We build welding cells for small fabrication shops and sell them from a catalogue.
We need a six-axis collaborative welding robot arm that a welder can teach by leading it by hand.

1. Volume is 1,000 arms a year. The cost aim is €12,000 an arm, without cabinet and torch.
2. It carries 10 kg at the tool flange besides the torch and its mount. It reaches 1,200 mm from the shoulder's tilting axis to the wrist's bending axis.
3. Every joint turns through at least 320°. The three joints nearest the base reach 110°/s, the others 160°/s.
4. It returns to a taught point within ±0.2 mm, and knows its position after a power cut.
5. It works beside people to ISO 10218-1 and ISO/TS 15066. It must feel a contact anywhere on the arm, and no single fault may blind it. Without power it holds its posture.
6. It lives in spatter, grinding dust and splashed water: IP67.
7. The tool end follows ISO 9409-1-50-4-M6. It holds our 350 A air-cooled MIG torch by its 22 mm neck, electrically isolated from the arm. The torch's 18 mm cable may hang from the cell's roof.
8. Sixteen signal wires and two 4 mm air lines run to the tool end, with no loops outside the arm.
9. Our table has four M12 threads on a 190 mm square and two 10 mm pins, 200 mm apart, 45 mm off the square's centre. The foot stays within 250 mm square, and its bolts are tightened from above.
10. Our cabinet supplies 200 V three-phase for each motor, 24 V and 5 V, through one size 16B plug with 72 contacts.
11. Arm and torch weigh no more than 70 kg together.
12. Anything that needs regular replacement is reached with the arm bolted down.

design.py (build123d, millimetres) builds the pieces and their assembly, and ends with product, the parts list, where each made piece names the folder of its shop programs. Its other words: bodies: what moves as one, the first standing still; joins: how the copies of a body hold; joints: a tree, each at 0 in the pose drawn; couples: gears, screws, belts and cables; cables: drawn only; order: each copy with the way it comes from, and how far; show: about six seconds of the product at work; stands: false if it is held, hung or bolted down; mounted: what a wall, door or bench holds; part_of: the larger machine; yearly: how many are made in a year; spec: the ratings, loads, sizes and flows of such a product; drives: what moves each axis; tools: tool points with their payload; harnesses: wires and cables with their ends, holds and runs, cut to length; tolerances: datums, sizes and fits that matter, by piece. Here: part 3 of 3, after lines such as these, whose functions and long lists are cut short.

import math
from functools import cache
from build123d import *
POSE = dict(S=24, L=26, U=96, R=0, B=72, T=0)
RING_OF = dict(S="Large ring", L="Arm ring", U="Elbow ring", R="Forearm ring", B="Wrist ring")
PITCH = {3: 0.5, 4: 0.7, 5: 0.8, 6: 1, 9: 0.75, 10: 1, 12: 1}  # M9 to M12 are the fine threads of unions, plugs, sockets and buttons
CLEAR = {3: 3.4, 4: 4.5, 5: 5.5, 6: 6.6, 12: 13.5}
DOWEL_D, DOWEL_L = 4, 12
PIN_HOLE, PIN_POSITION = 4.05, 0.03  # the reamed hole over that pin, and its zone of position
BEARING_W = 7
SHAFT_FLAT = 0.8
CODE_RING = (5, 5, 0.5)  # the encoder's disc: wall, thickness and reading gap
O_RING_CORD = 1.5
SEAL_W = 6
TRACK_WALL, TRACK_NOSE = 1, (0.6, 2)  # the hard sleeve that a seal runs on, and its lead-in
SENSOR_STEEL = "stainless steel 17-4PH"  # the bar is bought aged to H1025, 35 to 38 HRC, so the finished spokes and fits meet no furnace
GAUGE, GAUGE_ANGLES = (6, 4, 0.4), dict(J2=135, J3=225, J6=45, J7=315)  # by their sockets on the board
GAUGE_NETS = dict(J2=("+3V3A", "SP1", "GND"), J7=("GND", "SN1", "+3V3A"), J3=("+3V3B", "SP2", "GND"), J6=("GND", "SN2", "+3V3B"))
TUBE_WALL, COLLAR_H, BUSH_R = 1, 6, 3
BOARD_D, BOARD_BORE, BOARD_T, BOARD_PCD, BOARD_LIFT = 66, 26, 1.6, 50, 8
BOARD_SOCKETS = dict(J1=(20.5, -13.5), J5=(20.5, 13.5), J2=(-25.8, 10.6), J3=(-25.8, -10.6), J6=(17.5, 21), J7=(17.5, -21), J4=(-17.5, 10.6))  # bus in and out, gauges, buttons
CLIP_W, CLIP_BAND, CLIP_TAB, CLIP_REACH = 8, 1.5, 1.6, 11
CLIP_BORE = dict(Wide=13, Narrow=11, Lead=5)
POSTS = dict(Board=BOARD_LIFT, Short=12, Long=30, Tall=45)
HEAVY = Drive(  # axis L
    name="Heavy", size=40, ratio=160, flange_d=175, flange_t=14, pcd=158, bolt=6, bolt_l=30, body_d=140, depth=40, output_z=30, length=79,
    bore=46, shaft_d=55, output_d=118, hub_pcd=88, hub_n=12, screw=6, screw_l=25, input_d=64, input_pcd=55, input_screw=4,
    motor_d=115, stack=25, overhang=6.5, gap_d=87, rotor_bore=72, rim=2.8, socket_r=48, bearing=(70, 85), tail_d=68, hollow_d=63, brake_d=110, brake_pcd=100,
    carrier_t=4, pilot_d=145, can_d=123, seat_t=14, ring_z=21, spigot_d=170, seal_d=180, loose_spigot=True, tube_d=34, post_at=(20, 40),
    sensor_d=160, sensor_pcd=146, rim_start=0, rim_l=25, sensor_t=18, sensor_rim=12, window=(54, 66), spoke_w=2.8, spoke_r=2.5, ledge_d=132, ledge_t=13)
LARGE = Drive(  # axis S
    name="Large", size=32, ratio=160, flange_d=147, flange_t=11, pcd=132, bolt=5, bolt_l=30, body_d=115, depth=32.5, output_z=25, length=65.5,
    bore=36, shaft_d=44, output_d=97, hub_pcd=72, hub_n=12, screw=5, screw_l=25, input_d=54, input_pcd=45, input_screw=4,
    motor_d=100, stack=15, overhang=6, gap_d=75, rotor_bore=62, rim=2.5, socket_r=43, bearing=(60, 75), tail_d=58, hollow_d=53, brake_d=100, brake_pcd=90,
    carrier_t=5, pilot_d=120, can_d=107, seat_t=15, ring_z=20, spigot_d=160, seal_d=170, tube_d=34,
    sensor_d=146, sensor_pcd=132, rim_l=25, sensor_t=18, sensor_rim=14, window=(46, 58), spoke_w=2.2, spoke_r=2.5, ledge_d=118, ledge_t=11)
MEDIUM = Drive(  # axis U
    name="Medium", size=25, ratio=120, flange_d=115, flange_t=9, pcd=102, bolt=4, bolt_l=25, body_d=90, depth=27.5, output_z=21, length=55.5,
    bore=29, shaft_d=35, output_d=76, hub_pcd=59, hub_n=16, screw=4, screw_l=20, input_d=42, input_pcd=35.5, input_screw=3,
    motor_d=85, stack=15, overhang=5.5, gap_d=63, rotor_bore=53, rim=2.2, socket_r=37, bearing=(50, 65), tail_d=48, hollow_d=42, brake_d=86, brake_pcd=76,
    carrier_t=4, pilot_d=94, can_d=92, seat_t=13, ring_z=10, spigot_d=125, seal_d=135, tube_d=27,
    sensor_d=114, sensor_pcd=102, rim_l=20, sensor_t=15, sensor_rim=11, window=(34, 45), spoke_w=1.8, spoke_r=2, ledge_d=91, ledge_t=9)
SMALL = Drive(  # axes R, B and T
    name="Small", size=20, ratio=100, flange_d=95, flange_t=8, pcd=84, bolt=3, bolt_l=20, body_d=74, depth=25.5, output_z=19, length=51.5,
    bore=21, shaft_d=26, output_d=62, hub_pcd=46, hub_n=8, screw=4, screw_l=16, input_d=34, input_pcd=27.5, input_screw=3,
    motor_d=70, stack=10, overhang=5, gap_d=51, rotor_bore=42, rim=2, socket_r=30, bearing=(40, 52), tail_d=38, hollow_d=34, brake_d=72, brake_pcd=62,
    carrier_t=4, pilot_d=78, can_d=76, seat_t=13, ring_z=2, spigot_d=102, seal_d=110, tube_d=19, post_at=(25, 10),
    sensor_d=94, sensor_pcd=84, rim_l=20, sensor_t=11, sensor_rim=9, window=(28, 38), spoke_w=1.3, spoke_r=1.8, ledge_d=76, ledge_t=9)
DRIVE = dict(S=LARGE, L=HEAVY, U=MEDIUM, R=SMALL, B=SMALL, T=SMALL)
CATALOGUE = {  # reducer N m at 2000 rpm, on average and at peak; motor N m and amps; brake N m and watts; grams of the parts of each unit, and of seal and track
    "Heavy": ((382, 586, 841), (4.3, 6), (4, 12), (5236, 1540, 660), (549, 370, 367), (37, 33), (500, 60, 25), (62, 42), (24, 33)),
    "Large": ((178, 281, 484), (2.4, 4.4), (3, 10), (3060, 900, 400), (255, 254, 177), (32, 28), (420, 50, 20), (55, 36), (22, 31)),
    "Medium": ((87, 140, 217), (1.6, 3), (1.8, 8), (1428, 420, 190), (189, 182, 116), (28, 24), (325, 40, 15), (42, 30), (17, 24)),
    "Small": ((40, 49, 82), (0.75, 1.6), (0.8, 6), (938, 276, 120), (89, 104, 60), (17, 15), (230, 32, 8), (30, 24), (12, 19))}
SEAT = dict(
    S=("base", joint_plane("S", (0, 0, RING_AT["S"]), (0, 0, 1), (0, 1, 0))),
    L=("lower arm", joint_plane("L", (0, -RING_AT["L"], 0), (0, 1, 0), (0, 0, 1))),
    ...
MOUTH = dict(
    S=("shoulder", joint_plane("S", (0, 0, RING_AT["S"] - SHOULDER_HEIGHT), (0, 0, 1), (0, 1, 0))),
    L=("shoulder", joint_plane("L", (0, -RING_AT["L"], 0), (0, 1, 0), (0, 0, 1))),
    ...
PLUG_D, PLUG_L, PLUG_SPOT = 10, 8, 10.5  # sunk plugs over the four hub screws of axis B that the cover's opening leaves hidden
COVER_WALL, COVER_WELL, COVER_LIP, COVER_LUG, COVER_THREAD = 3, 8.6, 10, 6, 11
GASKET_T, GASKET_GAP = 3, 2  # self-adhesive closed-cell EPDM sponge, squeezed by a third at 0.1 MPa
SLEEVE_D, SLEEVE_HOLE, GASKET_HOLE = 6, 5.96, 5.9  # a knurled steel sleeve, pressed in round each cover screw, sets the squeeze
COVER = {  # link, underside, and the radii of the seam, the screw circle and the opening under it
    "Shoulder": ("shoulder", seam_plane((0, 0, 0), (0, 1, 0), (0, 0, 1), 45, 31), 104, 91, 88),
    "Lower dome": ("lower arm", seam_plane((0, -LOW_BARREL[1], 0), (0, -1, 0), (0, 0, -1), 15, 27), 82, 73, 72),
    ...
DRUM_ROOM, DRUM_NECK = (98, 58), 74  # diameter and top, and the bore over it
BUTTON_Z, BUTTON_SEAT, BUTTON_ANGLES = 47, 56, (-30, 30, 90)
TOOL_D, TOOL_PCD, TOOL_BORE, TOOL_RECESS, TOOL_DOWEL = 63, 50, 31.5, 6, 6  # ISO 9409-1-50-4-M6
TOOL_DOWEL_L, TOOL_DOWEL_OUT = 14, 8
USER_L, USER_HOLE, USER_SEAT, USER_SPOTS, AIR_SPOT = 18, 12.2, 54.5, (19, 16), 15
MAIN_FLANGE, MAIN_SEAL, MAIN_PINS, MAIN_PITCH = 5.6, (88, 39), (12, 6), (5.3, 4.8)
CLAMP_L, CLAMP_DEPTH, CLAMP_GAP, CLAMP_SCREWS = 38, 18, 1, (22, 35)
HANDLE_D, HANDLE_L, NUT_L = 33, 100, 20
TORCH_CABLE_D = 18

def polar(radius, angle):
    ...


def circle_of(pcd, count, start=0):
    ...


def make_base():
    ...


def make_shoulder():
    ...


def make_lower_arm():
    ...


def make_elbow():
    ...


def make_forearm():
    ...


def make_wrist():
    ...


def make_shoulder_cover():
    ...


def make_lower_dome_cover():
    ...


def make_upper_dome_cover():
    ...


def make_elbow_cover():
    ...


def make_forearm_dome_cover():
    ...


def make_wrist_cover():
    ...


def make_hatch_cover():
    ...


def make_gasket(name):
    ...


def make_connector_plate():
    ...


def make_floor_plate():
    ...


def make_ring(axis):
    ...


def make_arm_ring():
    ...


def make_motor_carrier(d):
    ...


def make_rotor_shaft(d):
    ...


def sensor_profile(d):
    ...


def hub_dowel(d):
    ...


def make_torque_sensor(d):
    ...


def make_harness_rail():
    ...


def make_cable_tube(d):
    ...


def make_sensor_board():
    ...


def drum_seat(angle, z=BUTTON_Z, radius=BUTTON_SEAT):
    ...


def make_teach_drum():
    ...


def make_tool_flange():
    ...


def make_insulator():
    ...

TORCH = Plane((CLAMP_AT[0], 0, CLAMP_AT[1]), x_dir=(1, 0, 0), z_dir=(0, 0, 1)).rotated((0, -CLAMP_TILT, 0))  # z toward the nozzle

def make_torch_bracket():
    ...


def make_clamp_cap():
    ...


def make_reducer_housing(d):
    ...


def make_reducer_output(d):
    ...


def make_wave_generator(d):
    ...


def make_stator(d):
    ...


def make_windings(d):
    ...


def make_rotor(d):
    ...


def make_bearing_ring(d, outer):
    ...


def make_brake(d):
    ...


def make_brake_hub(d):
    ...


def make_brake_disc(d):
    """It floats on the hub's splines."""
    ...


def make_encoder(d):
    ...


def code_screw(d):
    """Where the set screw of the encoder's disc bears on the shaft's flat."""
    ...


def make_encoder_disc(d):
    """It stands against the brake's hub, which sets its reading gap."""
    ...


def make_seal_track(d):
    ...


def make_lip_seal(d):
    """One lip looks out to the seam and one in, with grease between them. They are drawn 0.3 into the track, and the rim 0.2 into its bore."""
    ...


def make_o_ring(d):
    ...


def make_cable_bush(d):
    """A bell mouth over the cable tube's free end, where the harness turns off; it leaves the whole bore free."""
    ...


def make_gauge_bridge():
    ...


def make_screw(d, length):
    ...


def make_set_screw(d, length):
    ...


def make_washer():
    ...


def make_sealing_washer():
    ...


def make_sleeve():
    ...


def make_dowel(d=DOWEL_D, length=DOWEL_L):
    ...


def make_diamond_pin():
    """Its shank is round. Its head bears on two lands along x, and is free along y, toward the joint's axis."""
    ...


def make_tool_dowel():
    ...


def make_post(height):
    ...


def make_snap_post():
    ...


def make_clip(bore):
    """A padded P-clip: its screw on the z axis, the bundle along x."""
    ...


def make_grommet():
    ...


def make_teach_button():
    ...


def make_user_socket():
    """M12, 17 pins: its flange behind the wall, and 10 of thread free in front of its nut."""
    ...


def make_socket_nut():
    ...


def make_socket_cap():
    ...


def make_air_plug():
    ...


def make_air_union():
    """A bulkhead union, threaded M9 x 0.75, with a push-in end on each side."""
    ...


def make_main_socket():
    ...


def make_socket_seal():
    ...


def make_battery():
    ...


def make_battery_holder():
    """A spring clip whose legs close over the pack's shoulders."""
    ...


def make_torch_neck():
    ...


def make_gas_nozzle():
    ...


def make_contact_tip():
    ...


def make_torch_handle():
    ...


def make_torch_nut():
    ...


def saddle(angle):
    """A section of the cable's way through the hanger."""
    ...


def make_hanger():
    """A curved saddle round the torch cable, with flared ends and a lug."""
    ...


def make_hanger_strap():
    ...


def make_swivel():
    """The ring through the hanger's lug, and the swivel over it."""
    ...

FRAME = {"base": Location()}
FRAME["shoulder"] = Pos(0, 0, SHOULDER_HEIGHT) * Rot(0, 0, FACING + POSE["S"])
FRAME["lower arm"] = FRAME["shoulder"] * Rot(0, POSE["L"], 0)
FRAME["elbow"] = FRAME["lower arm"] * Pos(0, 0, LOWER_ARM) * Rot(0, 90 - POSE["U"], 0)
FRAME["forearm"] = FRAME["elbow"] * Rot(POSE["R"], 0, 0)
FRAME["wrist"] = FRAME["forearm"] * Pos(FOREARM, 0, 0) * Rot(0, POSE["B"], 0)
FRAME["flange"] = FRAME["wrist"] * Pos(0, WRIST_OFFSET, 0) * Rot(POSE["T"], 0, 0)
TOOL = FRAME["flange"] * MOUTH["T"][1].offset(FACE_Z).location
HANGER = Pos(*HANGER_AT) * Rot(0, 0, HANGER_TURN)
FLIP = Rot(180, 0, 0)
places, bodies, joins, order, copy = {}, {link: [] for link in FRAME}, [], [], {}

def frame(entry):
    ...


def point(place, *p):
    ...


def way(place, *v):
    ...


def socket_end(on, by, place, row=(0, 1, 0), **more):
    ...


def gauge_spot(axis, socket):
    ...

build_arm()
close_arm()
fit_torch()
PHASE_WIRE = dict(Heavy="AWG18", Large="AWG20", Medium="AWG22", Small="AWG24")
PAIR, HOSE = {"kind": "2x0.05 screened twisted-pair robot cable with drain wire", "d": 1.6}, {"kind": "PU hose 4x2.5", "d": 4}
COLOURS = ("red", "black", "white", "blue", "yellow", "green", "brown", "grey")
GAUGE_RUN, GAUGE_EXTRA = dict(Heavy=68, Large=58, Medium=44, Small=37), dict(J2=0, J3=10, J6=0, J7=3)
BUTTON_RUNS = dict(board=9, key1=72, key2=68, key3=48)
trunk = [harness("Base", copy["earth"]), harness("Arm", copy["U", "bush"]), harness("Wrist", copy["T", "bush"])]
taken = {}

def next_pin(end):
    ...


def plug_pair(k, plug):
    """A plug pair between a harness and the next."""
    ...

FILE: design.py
def connect(start, end, plug, cores, cable=None):
    """Wires (net, wire, amps), or a cable with its cores, on the next free pins of two ends and of the plug pairs between them."""
    first, last = (next(k for k, part in enumerate(trunk) if name in part["ends"]) for name in (start, end))
    stops = [start, *(plug_pair(k, plug) for k in range(first, last)), end]
    pins = {stop: [next_pin(stop) for _ in cores] for stop in stops}
    for part, a, b in zip(trunk[first:], stops, stops[1:]):
        lines = [[net, p, q, kind, amps] for (net, kind, amps), p, q in zip(cores, pins[a], pins[b])]
        if cable:
            part["cables"].append({**cable, "from": a, "to": b, **({"cores": lines} if lines else {})})
        else:
            part["wires"] += [[net, f"{a}.{p}", f"{b}.{q}", *rest] for net, p, q, *rest in lines]


def screened(a, b, screen):
    return [(a, "white", 0.01), (b, "blue", 0.01), (screen, "grey", 0)], PAIR


def wire_trunk():
    for axis, d in DRIVE.items():
        phase, amps, watts = f"{PHASE_WIRE[d.name]} PTFE flex 600 V", CATALOGUE[d.name][1][1], CATALOGUE[d.name][2][1]
        connect("main", f"{axis} motor", axis, [*((f"{axis} {net}", f"{phase} {colour}", amps) for net, colour in zip("UVW", COLOURS)), ("PE", f"{phase} green-yellow", 0)])
        connect("main", f"{axis} brake", axis, [(f"{net} {axis}", f"AWG26 PTFE flex {colour}", round(watts / 24, 2)) for net, colour in (("+24V", "orange"), ("0V", "blue"))])
    trunk[0]["wires"].append(["PE", "main.PE", "shoulder earth.1", "AWG18 PTFE flex green-yellow", 0])
    taken["main"] += MAIN_PINS[0]  # an empty row parts power from signals
    for k, (axis, before) in enumerate(zip(DRIVE, [None, *DRIVE])):
        share = 1 - k / len(DRIVE)
        encoder, board = ((f"{before} {unit} out" if before else "main", f"{axis} {unit} in", "bus") for unit in ("encoder", "board"))
        connect(*encoder, [(net, f"AWG26 PTFE flex {colour}", round(0.4 * share, 2)) for net, colour in zip(("+5V PG", "0V PG"), COLOURS)])
        connect(encoder[0] if before else "battery", *encoder[1:], [("BAT+", "AWG30 PTFE flex yellow", 0.001), ("BAT-", "AWG30 PTFE flex brown", 0.001)])
        connect(*encoder, *screened("DATA+", "DATA-", "SCR PG"))
        connect(*board, [(net, f"AWG26 PTFE flex {colour}", round(0.2 * share, 2)) for net, colour in zip(("+5V", "GND"), COLOURS)])
        for channel in "12":
            connect(*board, *screened(f"TA{channel}", f"TB{channel}", "SCR"))
    for k, size in enumerate(("AWG24", "AWG22")):
        connect("base user", "tool user", f"user {k + 1}", [(f"USER{8 * k + n}", f"{size} PTFE flex {colour}", 0.5) for n, colour in enumerate(COLOURS, 1)])
        connect(f"base air {k + 1}", f"tool air {k + 1}", f"air {k + 1}", [], HOSE)


def gauge_leads(axis, socket):
    d, pads = DRIVE[axis], gauge_spot(axis, socket) * Pos(0, 0, GAUGE[2])
    rise = [point(frame(MOUTH[axis]), *polar(max(sum(d.window), BOARD_D + 5) / 2, GAUGE_ANGLES[socket] + 11), z) for z in (d.sensor_z + 2, d.board_z + 6)]
    return {"name": f"{axis} gauge {socket}", "after": copy[axis, "board"],
            "ends": {"gauge": socket_end(copy[axis, socket], "lead", pads, (1, 0, 0), pitch=0.9), "board": {"board": copy[axis, "board"], "ref": socket, "keyed": "label"}},
            "runs": [{"via": ["gauge", GAUGE_RUN[d.name] + GAUGE_EXTRA[socket], *rise, "board"], "cover": "twisted"}],
            "wires": [[net, f"gauge.{pin}", f"board.{pin}", f"AWG32 PTFE {colour}", 0.002] for pin, (net, colour) in enumerate(zip(GAUGE_NETS[socket], ("red", "white", "black")), 1)]}


def button_leads():
    keys = {f"key{k + 1}": socket_end(copy["button", k], "solder", frame(MOUTH["T"]) * drum_seat(angle).offset(-10).location * FLIP, (1, 0, 0), pitch=4)
            for k, angle in enumerate(BUTTON_ANGLES)}
    fork = frame(MOUTH["T"]) * Pos(*BOARD_SOCKETS["J4"], DRUM_ROOM[1] - 3)
    commons = ["board.4", *(f"{key}.2" for key in keys)]
    return {"name": "Teach buttons", "after": copy["T", "board"], "ends": {"board": {"board": copy["T", "board"], "ref": "J4"}, **keys},
            "holds": {"fork": {"body": "flange", "at": point(fork, 0, 0, 0), "along": way(fork, 0, 0, 1)}}, "runs": [["fork", length, end] for end, length in BUTTON_RUNS.items()],
            "wires": [[key.upper(), f"board.{k}", f"{key}.1", f"AWG28 PTFE {COLOURS[k + 1]}", 0.001] for k, key in enumerate(keys, 1)]
            + [["GND", a, b, "AWG28 PTFE black", 0.001] for a, b in zip(commons, commons[1:])]}


wire_trunk()
harnesses = [*trunk, *(gauge_leads(axis, socket) for axis in DRIVE for socket in GAUGE_ANGLES), button_leads()]


# What each piece is

def thread(d, start, end, male=False):
    return {"male": male, "d": d, "pitch": PITCH[d], "from": list(start), "to": list(end)}


def bought(name, material, finish, grams, threads=()):
    return {"bought": name, "material": material, "finish": finish, "grams": grams, **({"threads": list(threads)} if threads else {})}


def made(names, material, finish):
    return {name: {"folder": name.lower().replace(" ", "_"), "material": material, "finish": finish} for name in names}


def drive_pieces(d):
    gear, torque, holding, gear_g, motor_g, bearing_g, brake_g, encoder_g, seal_g = CATALOGUE[d.name]
    reducer = f"strain wave reducer, hollow unit {d.size}{'' if d is SMALL else ' high torque'}, {d.ratio} to 1, {gear[0]} N m at 2000 rpm, average {gear[1]} N m, peak {gear[2]} N m, bore {d.bore}"
    motor = f"frameless AC servo motor {d.motor_d} x {d.stack}, bore {d.rotor_bore}, {torque[0]} N m, peak {2 * torque[0]} N m, 200 V {torque[1]} A"
    bearing = f"thin section ball bearing {d.bearing[0]} x {d.bearing[1]} x {BEARING_W}, sealed"
    brake = f"hollow spring-applied brake {holding[0]} N m, 24 V {holding[1]} W, bore {d.tail_d}"
    encoder = f"hollow absolute encoder, 20 bit, battery-backed turns, 5 V, bore {d.tail_d}"
    hub = [thread(d.screw, (*p, d.output_z), (*p, d.output_z - 1.5 * d.screw)) for p in circle_of(d.hub_pcd, d.hub_n, d.hub_start)]
    cam = [thread(d.input_screw, (*p, d.input_z), (*p, d.input_z + 4.5)) for p in circle_of(d.input_pcd, 6)]
    parts = {
        "reducer housing": bought(reducer, "alloy steel", "grey steel", gear_g[0]),
        "reducer output": bought(reducer, "bearing steel", "bright steel", gear_g[1], hub),
        "wave generator": bought(reducer, "alloy steel", "bright steel", gear_g[2], cam),
        "stator": bought(motor, "laminated silicon steel", "steel", motor_g[0]),
        "windings": bought(motor, "copper, potted", "copper", motor_g[1]),
        "rotor": bought(motor, "steel ring with neodymium magnets", "nickel", motor_g[2]),
        "bearing outer ring": bought(bearing, "bearing steel", "ground steel", bearing_g[0]),
        "bearing inner ring": bought(bearing, "bearing steel", "ground steel", bearing_g[1]),
        "brake": bought(brake, "steel", "blackened steel", brake_g[0]),
        "brake hub": bought(brake, "steel", "steel", brake_g[1]),
        "brake disc": bought(brake, "steel", "steel", brake_g[2]),
        "encoder": bought(encoder, "aluminium", "dark green paint", encoder_g[0], [thread(3, (*d.post_at, d.rear_z), (*d.post_at, d.rear_z + 7))]),
        "encoder disc": bought(encoder, "steel", "nickel", encoder_g[1], [thread(3, code_screw(d).origin, code_screw(d).offset(CODE_RING[0] + SHAFT_FLAT).origin)]),
        "lip seal": bought(f"thin double-lip joint seal {d.spigot_d} x {d.seal_d} x {SEAL_W}, greased", "rubber NBR", "black rubber", seal_g[0]),
        "seal track": bought(f"seal wear sleeve {d.spigot_d} x {TRACK_WALL}, 55 HRC, plunge-ground to Ra 0.3", "stainless steel", "ground steel", seal_g[1]),
        "O-ring": {"bought": f"ORING {d.body_d}x{O_RING_CORD}"}}
    return {**{f"{d.name} {name}": entry for name, entry in parts.items()},
            **made([f"{d.name} motor carrier"], "aluminium 6061-T6", "aluminium"), **made([f"{d.name} rotor shaft"], "steel C45", "steel"),
            **made([f"{d.name} torque sensor"], SENSOR_STEEL, "stainless steel"), **made([f"{d.name} cable tube"], "stainless steel 304", "stainless steel")}


WHITE, BLUE = "#eef0ec", "#2a5fb4"
MIG = "air-cooled robot MIG torch 350 A"
HEAVY_DUTY = "heavy-duty panel socket, size 16B, 72 crimp pins and earth, 250 V 10 A"
SADDLE = "cable hanger with strap and swivel"
pieces = {
    **made(["Base", "Shoulder", "Lower arm", "Elbow", "Forearm", "Wrist"], "aluminium A356", f"{WHITE} paint"),  # temper T6
    **made([f"{name} cover" for name in (*COVER, "Hatch")], "PC-ABS V0", f"{WHITE} plastic"),
    **made([f"{name} gasket" for name in (*COVER, "Hatch", "Panel", "Floor")], "foam", "#dfe2de rubber"),
    **made(RING_OF.values(), "aluminium 6061-T6", f"{BLUE} anodised"),
    **made(["Teach drum"], "aluminium 6061-T6", f"{WHITE} paint"),
    **made(["Connector plate", "Floor plate"], "aluminium 5052-H32", "anodised aluminium"),
    **made(["Harness rail"], "stainless steel 304", "stainless steel"),
    **made(["Tool flange"], "steel C45", "nickel"),
    **made(["Insulator"], "phenolic laminate", "black plastic"),
    **made(["Torch bracket", "Clamp cap"], "aluminium 6061-T6", "anodised aluminium"),
    **made(["Sensor board"], "FR4", "green"),
    **drive_pieces(HEAVY), **drive_pieces(LARGE), **drive_pieces(MEDIUM), **drive_pieces(SMALL),
    **{name: {"bought": name.replace("Screw", "ISO4762")} for name in places if name.startswith("Screw M")},
    **{name: {"bought": name.replace("Set screw", "ISO4026")} for name in places if name.startswith("Set screw")},
    **{f"Cable bush {d.tube_d}": bought(f"bell-mouth end bush for tube {d.tube_d} x {TUBE_WALL}", "PA6", "white plastic", 1) for d in DRIVE.values()},
    "Screw plug": bought(f"socket screw plug M{PLUG_D} x {PITCH[PLUG_D]} x {PLUG_L}", "stainless steel", f"{WHITE} paint", 4, [thread(PLUG_D, (0, 0, 0), (0, 0, -PLUG_L), True)]),
    "Snap post": bought(f"snap-top board post {BOARD_LIFT} mm, M3 stud", "PA6", "white plastic", 0.3, [thread(3, (0, 0, 0), (0, 0, -6), True)]),
    **{f"{name} post": bought(f"steel pillar M3 x {h}, class 8.8, with stud and thread", "alloy steel", "zinc steel", round(0.2 * h, 1),
                              [thread(3, (0, 0, 0), (0, 0, -6), True), thread(3, (0, 0, h), (0, 0, h - 6))]) for name, h in POSTS.items()},
    **{f"{name} clip": bought(f"P-clip {bore} mm, band {CLIP_W} wide, rubber-lined steel, M3", "steel", "zinc steel", 3) for name, bore in CLIP_BORE.items()},
    "Grommet": bought("slit cable grommet 17 x 9.5 x 8", "rubber NBR", "black rubber", 1.5),
    "Washer": {"bought": "ISO7089 M6"},
    "Sealing washer": bought("bonded seal M4, 8 x 1", "rubber NBR", "black rubber", 0.2),  # a steel washer faced with rubber
    "Sleeve": bought(f"knurled compression limiter {SLEEVE_D} x {CLEAR[4]} x {COVER_WALL + GASKET_GAP}", "stainless steel", "stainless steel", 0.4),
    "Dowel": bought(f"hardened dowel pin {DOWEL_D} m6 x {DOWEL_L}", "bearing steel", "ground steel", 1.2),
    "Diamond pin": bought(f"hardened diamond locating pin {DOWEL_D} m6 x {DOWEL_L}, straight", "bearing steel", "ground steel", 1),
    "Tool dowel": {"bought": f"ISO2338 {TOOL_DOWEL}x{TOOL_DOWEL_L}"},
    "Gauge bridge": bought("foil strain gauge, half bridge, two grids of 1000 ohm in line, with leads", "polyimide", "#c8862a plastic", 0.1),
    "Teach button": bought("sealed push button M12, 24 V 0.1 A", "aluminium", "#d8dad4 paint", 4, [thread(12, (0, 0, 0), (0, 0, -10), True)]),
    "User socket": bought("M12 panel socket, 17 pins, 30 V 1.5 A", "brass", "nickel", 9, [thread(12, (0, 0, 0), (0, 0, USER_L), True)]),
    "Socket nut": bought("panel nut M12 x 1", "brass", "nickel", 1.5, [thread(12, (0, 0, 0), (0, 0, 3))]),
    "Socket cap": bought("sealing cap M12 x 1", "PA6", "black plastic", 1, [thread(12, (0, 0, -7), (0, 0, 0))]),
    "Air plug": bought("blanking plug for a 4 mm push-in fitting", "PA6", "black plastic", 0.3),
    "Air union": bought("bulkhead union M9 x 0.75, for 4 mm tube", "brass", "nickel", 8, [thread(9, (0, 0, 0), (0, 0, -11), True)]),
    "Main socket": bought(HEAVY_DUTY, "aluminium", "grey paint", 130),
    "Socket seal": bought(HEAVY_DUTY, "rubber NBR", "black rubber", 0.4),
    "Battery holder": bought("self-adhesive spring clip for a two-cell pack", "spring steel", "nickel", 6) | {"flexible": True},
    "Battery": bought("encoder battery pack, two lithium primary cells 3.6 V, with fuse and diodes", "ABS", "black plastic", 45),
    "Torch neck": bought(MIG, "copper in stainless steel", "stainless steel", 390),
    "Torch handle": bought(MIG, "copper in PA6", "black plastic", 260),
    "Torch nut": bought(MIG, "aluminium", "aluminium", 22),
    "Gas nozzle": bought(MIG, "brass", "brass", 80),
    "Contact tip": bought(MIG, "copper", "copper", 55),
    "Hanger": bought(SADDLE, "PA6", "#e3d021 plastic", 130),
    "Hanger strap": bought(SADDLE, "steel", "zinc steel", 45),
    "Swivel": bought(SADDLE, "steel", "zinc steel", 80)}

AXES = dict(  # the way a joint turns about its frame's z, its range, and degrees a second
    S=(1, (-180, 180), 130), L=(1, (-180, 180), 130), U=(1, (-5, 355), 180), R=(-1, (-180, 180), 180), B=(1, (-180, 180), 250), T=(1, (-180, 180), 250))
# Stretched level with the torch and 10 kg more, L bears 365 N m, within its reducer's 382 at 2000 rpm. No brake, geared up, exceeds its reducer's peak.
# The controller's zones keep the arm off its base, the table and the hanger.
EFFICIENCY = 0.75
joints, couples, drives = [], [], []
for (axis, (sense, limits, speed)), parent, child in zip(AXES.items(), FRAME, list(FRAME)[1:]):
    seat = frame(SEAT[axis])
    hinge = {"type": "hinge", "at": point(seat, 0, 0, 0), "axis": way(seat, 0, 0, sense)}
    joints += [{"name": axis, "on": parent, "moves": child, "range": [a - POSE[axis] for a in limits], **hinge},
               {"name": f"{axis} rotor", "on": SEAT[axis][0], "moves": f"{axis} rotor", **hinge}]
    couples.append({"follows": f"{axis} rotor", "drive": axis, "ratio": DRIVE[axis].ratio * (-1 if SEAT[axis][0] == parent else 1),
                    "between": [copy[axis, "wave generator"], copy[axis, "reducer output"]], "unit": True})
    (_, average, most), (motor, _) = CATALOGUE[DRIVE[axis].name][:2]
    geared = motor * DRIVE[axis].ratio * EFFICIENCY
    rated, peak = min(average, geared), min(most, 2 * geared)  # the lesser of what the reducer bears and the motor gives
    drives.append({"joint": axis, "by": [copy[axis, "stator"], copy[axis, "rotor"]], "rated": rated, "peak": peak, "speed": speed, "brake": True})


def sensor_tolerances(d):
    """The hole of the diamond pin is placed from the hub's face and its pilot."""
    return {"general": "ISO 2768-mK", "datums": [[d.window[0] - 2, 0, d.output_z], [sensor_profile(d)[3][0] / 2, 0, d.output_z - 0.25]],
            "features": [{"at": [*hub_dowel(d), d.output_z + 3], "size": "H7", "position": PIN_POSITION}]}


def placed(name, shape):
    return [shape.moved(place) for place in places[name]]


if __name__ == "__main__":
    assembly = Compound(children=[
        *placed("Base", make_base()),  # Base
        *placed("Shoulder", make_shoulder()),  # Shoulder
        *placed("Lower arm", make_lower_arm()),  # Lower arm
        *placed("Elbow", make_elbow()),  # Elbow
        *placed("Forearm", make_forearm()),  # Forearm
        *placed("Wrist", make_wrist()),  # Wrist
        *placed("Shoulder cover", make_shoulder_cover()),  # Shoulder cover
        *placed("Lower dome cover", make_lower_dome_cover()),  # Lower dome cover
        *placed("Upper dome cover", make_upper_dome_cover()),  # Upper dome cover
        *placed("Elbow cover", make_elbow_cover()),  # Elbow cover
        *placed("Forearm dome cover", make_forearm_dome_cover()),  # Forearm dome cover
        *placed("Wrist cover", make_wrist_cover()),  # Wrist cover
        *placed("Hatch cover", make_hatch_cover()),  # Hatch cover
        *placed("Shoulder gasket", make_gasket("Shoulder")),  # Shoulder gasket
        *placed("Lower dome gasket", make_gasket("Lower dome")),  # Lower dome gasket
        *placed("Upper dome gasket", make_gasket("Upper dome")),  # Upper dome gasket
        *placed("Elbow gasket", make_gasket("Elbow")),  # Elbow gasket
        *placed("Forearm dome gasket", make_gasket("Forearm dome")),  # Forearm dome gasket
        *placed("Wrist gasket", make_gasket("Wrist")),  # Wrist gasket
        *placed("Hatch gasket", make_gasket("Hatch")),  # Hatch gasket
        *placed("Panel gasket", make_gasket("Panel")),  # Panel gasket
        *placed("Floor gasket", make_gasket("Floor")),  # Floor gasket
        *placed("Large ring", make_ring("S")),  # Large ring
        *placed("Arm ring", make_arm_ring()),  # Arm ring
        *placed("Elbow ring", make_ring("U")),  # Elbow ring
        *placed("Forearm ring", make_ring("R")),  # Forearm ring
        *placed("Wrist ring", make_ring("B")),  # Wrist ring
        *placed("Teach drum", make_teach_drum()),  # Teach drum
        *placed("Connector plate", make_connector_plate()),  # Connector plate
        *placed("Floor plate", make_floor_plate()),  # Floor plate
        *placed("Tool flange", make_tool_flange()),  # Tool flange
        *placed("Insulator", make_insulator()),  # Insulator
        *placed("Torch bracket", make_torch_bracket()),  # Torch bracket
        *placed("Clamp cap", make_clamp_cap()),  # Clamp cap
        *placed("Sensor board", make_sensor_board()),  # Sensor board
        *placed("Harness rail", make_harness_rail()),  # Harness rail
        *placed("Heavy reducer housing", make_reducer_housing(HEAVY)),  # Heavy reducer housing
        *placed("Heavy reducer output", make_reducer_output(HEAVY)),  # Heavy reducer output

        *placed("Heavy wave generator", make_wave_generator(HEAVY)),  # Heavy wave generator
        *placed("Heavy stator", make_stator(HEAVY)),  # Heavy stator
        *placed("Heavy windings", make_windings(HEAVY)),  # Heavy windings
        *placed("Heavy rotor", make_rotor(HEAVY)),  # Heavy rotor
        *placed("Heavy bearing outer ring", make_bearing_ring(HEAVY, True)),  # Heavy bearing outer ring
        *placed("Heavy bearing inner ring", make_bearing_ring(HEAVY, False)),  # Heavy bearing inner ring
        *placed("Heavy brake", make_brake(HEAVY)),  # Heavy brake
        *placed("Heavy brake hub", make_brake_hub(HEAVY)),  # Heavy brake hub
        *placed("Heavy brake disc", make_brake_disc(HEAVY)),  # Heavy brake disc
        *placed("Heavy encoder", make_encoder(HEAVY)),  # Heavy encoder
        *placed("Heavy encoder disc", make_encoder_disc(HEAVY)),  # Heavy encoder disc
        *placed("Heavy lip seal", make_lip_seal(HEAVY)),  # Heavy lip seal
        *placed("Heavy seal track", make_seal_track(HEAVY)),  # Heavy seal track
        *placed("Heavy O-ring", make_o_ring(HEAVY)),  # Heavy O-ring
        *placed("Heavy motor carrier", make_motor_carrier(HEAVY)),  # Heavy motor carrier
        *placed("Heavy rotor shaft", make_rotor_shaft(HEAVY)),  # Heavy rotor shaft
        *placed("Heavy torque sensor", make_torque_sensor(HEAVY)),  # Heavy torque sensor
        *placed("Heavy cable tube", make_cable_tube(HEAVY)),  # Heavy cable tube
        *placed("Large reducer housing", make_reducer_housing(LARGE)),  # Large reducer housing
        *placed("Large reducer output", make_reducer_output(LARGE)),  # Large reducer output
        *placed("Large wave generator", make_wave_generator(LARGE)),  # Large wave generator
        *placed("Large stator", make_stator(LARGE)),  # Large stator
        *placed("Large windings", make_windings(LARGE)),  # Large windings
        *placed("Large rotor", make_rotor(LARGE)),  # Large rotor
        *placed("Large bearing outer ring", make_bearing_ring(LARGE, True)),  # Large bearing outer ring
        *placed("Large bearing inner ring", make_bearing_ring(LARGE, False)),  # Large bearing inner ring
        *placed("Large brake", make_brake(LARGE)),  # Large brake
        *placed("Large brake hub", make_brake_hub(LARGE)),  # Large brake hub
        *placed("Large brake disc", make_brake_disc(LARGE)),  # Large brake disc
        *placed("Large encoder", make_encoder(LARGE)),  # Large encoder
        *placed("Large encoder disc", make_encoder_disc(LARGE)),  # Large encoder disc
        *placed("Large lip seal", make_lip_seal(LARGE)),  # Large lip seal
        *placed("Large seal track", make_seal_track(LARGE)),  # Large seal track
        *placed("Large O-ring", make_o_ring(LARGE)),  # Large O-ring
        *placed("Large motor carrier", make_motor_carrier(LARGE)),  # Large motor carrier
        *placed("Large rotor shaft", make_rotor_shaft(LARGE)),  # Large rotor shaft
        *placed("Large torque sensor", make_torque_sensor(LARGE)),  # Large torque sensor
        *placed("Large cable tube", make_cable_tube(LARGE)),  # Large cable tube
        *placed("Medium reducer housing", make_reducer_housing(MEDIUM)),  # Medium reducer housing
        *placed("Medium reducer output", make_reducer_output(MEDIUM)),  # Medium reducer output
        *placed("Medium wave generator", make_wave_generator(MEDIUM)),  # Medium wave generator
        *placed("Medium stator", make_stator(MEDIUM)),  # Medium stator
        *placed("Medium windings", make_windings(MEDIUM)),  # Medium windings
        *placed("Medium rotor", make_rotor(MEDIUM)),  # Medium rotor
        *placed("Medium bearing outer ring", make_bearing_ring(MEDIUM, True)),  # Medium bearing outer ring
        *placed("Medium bearing inner ring", make_bearing_ring(MEDIUM, False)),  # Medium bearing inner ring
        *placed("Medium brake", make_brake(MEDIUM)),  # Medium brake
        *placed("Medium brake hub", make_brake_hub(MEDIUM)),  # Medium brake hub
        *placed("Medium brake disc", make_brake_disc(MEDIUM)),  # Medium brake disc
        *placed("Medium encoder", make_encoder(MEDIUM)),  # Medium encoder
        *placed("Medium encoder disc", make_encoder_disc(MEDIUM)),  # Medium encoder disc
        *placed("Medium lip seal", make_lip_seal(MEDIUM)),  # Medium lip seal
        *placed("Medium seal track", make_seal_track(MEDIUM)),  # Medium seal track
        *placed("Medium O-ring", make_o_ring(MEDIUM)),  # Medium O-ring
        *placed("Medium motor carrier", make_motor_carrier(MEDIUM)),  # Medium motor carrier
        *placed("Medium rotor shaft", make_rotor_shaft(MEDIUM)),  # Medium rotor shaft
        *placed("Medium torque sensor", make_torque_sensor(MEDIUM)),  # Medium torque sensor
        *placed("Medium cable tube", make_cable_tube(MEDIUM)),  # Medium cable tube
        *placed("Small reducer housing", make_reducer_housing(SMALL)),  # Small reducer housing
        *placed("Small reducer output", make_reducer_output(SMALL)),  # Small reducer output
        *placed("Small wave generator", make_wave_generator(SMALL)),  # Small wave generator
        *placed("Small stator", make_stator(SMALL)),  # Small stator
        *placed("Small windings", make_windings(SMALL)),  # Small windings
        *placed("Small rotor", make_rotor(SMALL)),  # Small rotor
        *placed("Small bearing outer ring", make_bearing_ring(SMALL, True)),  # Small bearing outer ring
        *placed("Small bearing inner ring", make_bearing_ring(SMALL, False)),  # Small bearing inner ring
        *placed("Small brake", make_brake(SMALL)),  # Small brake
        *placed("Small brake hub", make_brake_hub(SMALL)),  # Small brake hub
        *placed("Small brake disc", make_brake_disc(SMALL)),  # Small brake disc
        *placed("Small encoder", make_encoder(SMALL)),  # Small encoder
        *placed("Small encoder disc", make_encoder_disc(SMALL)),  # Small encoder disc
        *placed("Small lip seal", make_lip_seal(SMALL)),  # Small lip seal
        *placed("Small seal track", make_seal_track(SMALL)),  # Small seal track
        *placed("Small O-ring", make_o_ring(SMALL)),  # Small O-ring
        *placed("Small motor carrier", make_motor_carrier(SMALL)),  # Small motor carrier
        *placed("Small rotor shaft", make_rotor_shaft(SMALL)),  # Small rotor shaft
        *placed("Small torque sensor", make_torque_sensor(SMALL)),  # Small torque sensor
        *placed("Small cable tube", make_cable_tube(SMALL)),  # Small cable tube
        *placed("Cable bush 34", make_cable_bush(LARGE)),  # Cable bush 34
        *placed("Cable bush 27", make_cable_bush(MEDIUM)),  # Cable bush 27
        *placed("Cable bush 19", make_cable_bush(SMALL)),  # Cable bush 19
        *placed("Screw M3x6", make_screw(3, 6)),  # Screw M3x6
        *placed("Screw M3x8", make_screw(3, 8)),  # Screw M3x8
        *placed("Screw M3x10", make_screw(3, 10)),  # Screw M3x10
        *placed("Screw M3x20", make_screw(3, 20)),  # Screw M3x20
        *placed("Screw M3x25", make_screw(3, 25)),  # Screw M3x25
        *placed("Screw M4x8", make_screw(4, 8)),  # Screw M4x8
        *placed("Screw M4x10", make_screw(4, 10)),  # Screw M4x10
        *placed("Screw M4x12", make_screw(4, 12)),  # Screw M4x12
        *placed("Screw M4x16", make_screw(4, 16)),  # Screw M4x16
        *placed("Screw M4x20", make_screw(4, 20)),  # Screw M4x20
        *placed("Screw M4x25", make_screw(4, 25)),  # Screw M4x25
        *placed("Screw M5x20", make_screw(5, 20)),  # Screw M5x20
        *placed("Screw M5x25", make_screw(5, 25)),  # Screw M5x25
        *placed("Screw M5x30", make_screw(5, 30)),  # Screw M5x30
        *placed("Screw M6x10", make_screw(6, 10)),  # Screw M6x10
        *placed("Screw M6x20", make_screw(6, 20)),  # Screw M6x20
        *placed("Screw M6x25", make_screw(6, 25)),  # Screw M6x25
        *placed("Screw M6x30", make_screw(6, 30)),  # Screw M6x30
        *placed("Set screw M3x4", make_set_screw(3, 4)),  # Set screw M3x4
        *placed("Set screw M3x5", make_set_screw(3, 5)),  # Set screw M3x5
        *placed("Screw plug", make_set_screw(PLUG_D, PLUG_L)),  # Screw plug
        *placed("Snap post", make_snap_post()),  # Snap post
        *placed("Board post", make_post(POSTS["Board"])),  # Board post
        *placed("Short post", make_post(POSTS["Short"])),  # Short post
        *placed("Long post", make_post(POSTS["Long"])),  # Long post
        *placed("Tall post", make_post(POSTS["Tall"])),  # Tall post
        *placed("Wide clip", make_clip(CLIP_BORE["Wide"])),  # Wide clip
        *placed("Narrow clip", make_clip(CLIP_BORE["Narrow"])),  # Narrow clip
        *placed("Lead clip", make_clip(CLIP_BORE["Lead"])),  # Lead clip
        *placed("Grommet", make_grommet()),  # Grommet
        *placed("Washer", make_washer()),  # Washer
        *placed("Sealing washer", make_sealing_washer()),  # Sealing washer
        *placed("Sleeve", make_sleeve()),  # Sleeve
        *placed("Dowel", make_dowel()),  # Dowel
        *placed("Diamond pin", make_diamond_pin()),  # Diamond pin
        *placed("Tool dowel", make_tool_dowel()),  # Tool dowel
        *placed("Gauge bridge", make_gauge_bridge()),  # Gauge bridge
        *placed("Teach button", make_teach_button()),  # Teach button
        *placed("User socket", make_user_socket()),  # User socket
        *placed("Socket nut", make_socket_nut()),  # Socket nut
        *placed("Socket cap", make_socket_cap()),  # Socket cap
        *placed("Air plug", make_air_plug()),  # Air plug
        *placed("Air union", make_air_union()),  # Air union
        *placed("Main socket", make_main_socket()),  # Main socket
        *placed("Socket seal", make_socket_seal()),  # Socket seal
        *placed("Battery holder", make_battery_holder()),  # Battery holder
        *placed("Battery", make_battery()),  # Battery
        *placed("Torch neck", make_torch_neck()),  # Torch neck
        *placed("Torch handle", make_torch_handle()),  # Torch handle
        *placed("Torch nut", make_torch_nut()),  # Torch nut
        *placed("Gas nozzle", make_gas_nozzle()),  # Gas nozzle
        *placed("Contact tip", make_contact_tip()),  # Contact tip
        *placed("Hanger", make_hanger()),  # Hanger
        *placed("Hanger strap", make_hanger_strap()),  # Hanger strap
        *placed("Swivel", make_swivel()),  # Swivel
    ])

# The taught points of a fillet weld half-way round a pipe of 160 mm, pushed at 12 degrees
APPROACH, RETREAT = (-13.4, -9.9, -32.2, 3.2, -36.3, 87.9), (11.2, 7.8, -0.0, -2.7, 2.1, -92.0)
WELD = [(-8.5, -5.6, -32.9, 1.7, -41.4, 93.9), (-11.5, -3.0, -31.7, 12.6, -40.3, 56.1), (-11.9, 0.8, -26.1, 17.1, -33.9, 26.8),
        (-10.3, 4.9, -18.2, 16.7, -25.3, 4.0), (-7.4, 8.6, -10.4, 14.2, -16.6, -16.1), (-3.6, 11.3, -4.1, 10.6, -9.2, -35.3),
        (0.5, 12.4, -0.6, 6.3, -4.1, -54.6), (4.5, 11.7, -0.3, 1.6, -1.9, -74.4), (7.8, 9.5, -3.1, -3.5, -2.9, -94.9)]
TORCH_TOP = TOOL * TORCH.location * Pos(0, 0, -CLAMP_L / 2 - HANDLE_L - 4)
product = {
    "name": "Collaborative welding robot arm, 10 kg, 1200 mm",
    "yearly": 1000,
    "pieces": pieces,
    "bodies": bodies,
    "joins": joins,
    "joints": joints,
    "couples": couples,
    "drives": drives,
    "tools": [{"on": "Tool flange-1", "at": point(TOOL, 0, 0, 0), "payload_kg": 10}],
    "tolerances": {f"{d.name} torque sensor": sensor_tolerances(d) for d in DRIVE.values()},
    "harnesses": harnesses,
    "cables": [
        {"d": TORCH_CABLE_D, "finish": "black rubber", "through": [
            ["flange", point(TORCH_TOP, 0, 0, 0), way(TORCH_TOP, 0, 0, -1)], ["flange", [515, -800, 712], [-0.15, 0.1, 1]],
            *(["base", point(HANGER * saddle(a).location, 0, 0, 0), way(HANGER * saddle(a).location, 0, 0, -1)] for a in (14, 0, -14)),
            ["base", [-48, 150, 808], [-0.15, 0.55, -0.8]], ["base", [-148, 330, 12], [0, 0.1, -1]]]},
        {"d": 3, "finish": "steel", "through": [["base", point(HANGER, -8, 0, 146), [0, 0, 1]], ["base", point(HANGER, -8, 0, 290), [0, 0, 1]]]}],
    "order": order,
    "show": [
        {"move": dict(zip(AXES, APPROACH)), "seconds": 1.4},
        {"move": dict(zip(AXES, WELD[0])), "seconds": 0.5},
        *({"move": dict(zip(AXES, angles)), "seconds": 0.4, "steady": True} for angles in WELD[1:]),
        {"move": dict(zip(AXES, RETREAT)), "seconds": 0.4},
        {"move": dict.fromkeys(AXES, 0), "seconds": 1}],
    "stands": False,
    "mounted": ["Base-1", "Swivel-1"],
    "part_of": "welding cell",
    "spec": {"grams": 60000, "ip": 67, "mates": [["Tool flange-1", "PCD 50"], ["Base-1", "holes 190"]]},  # about 58 kg of sealed arm, and an estimated 2 kg of torch, mount and hanger
}
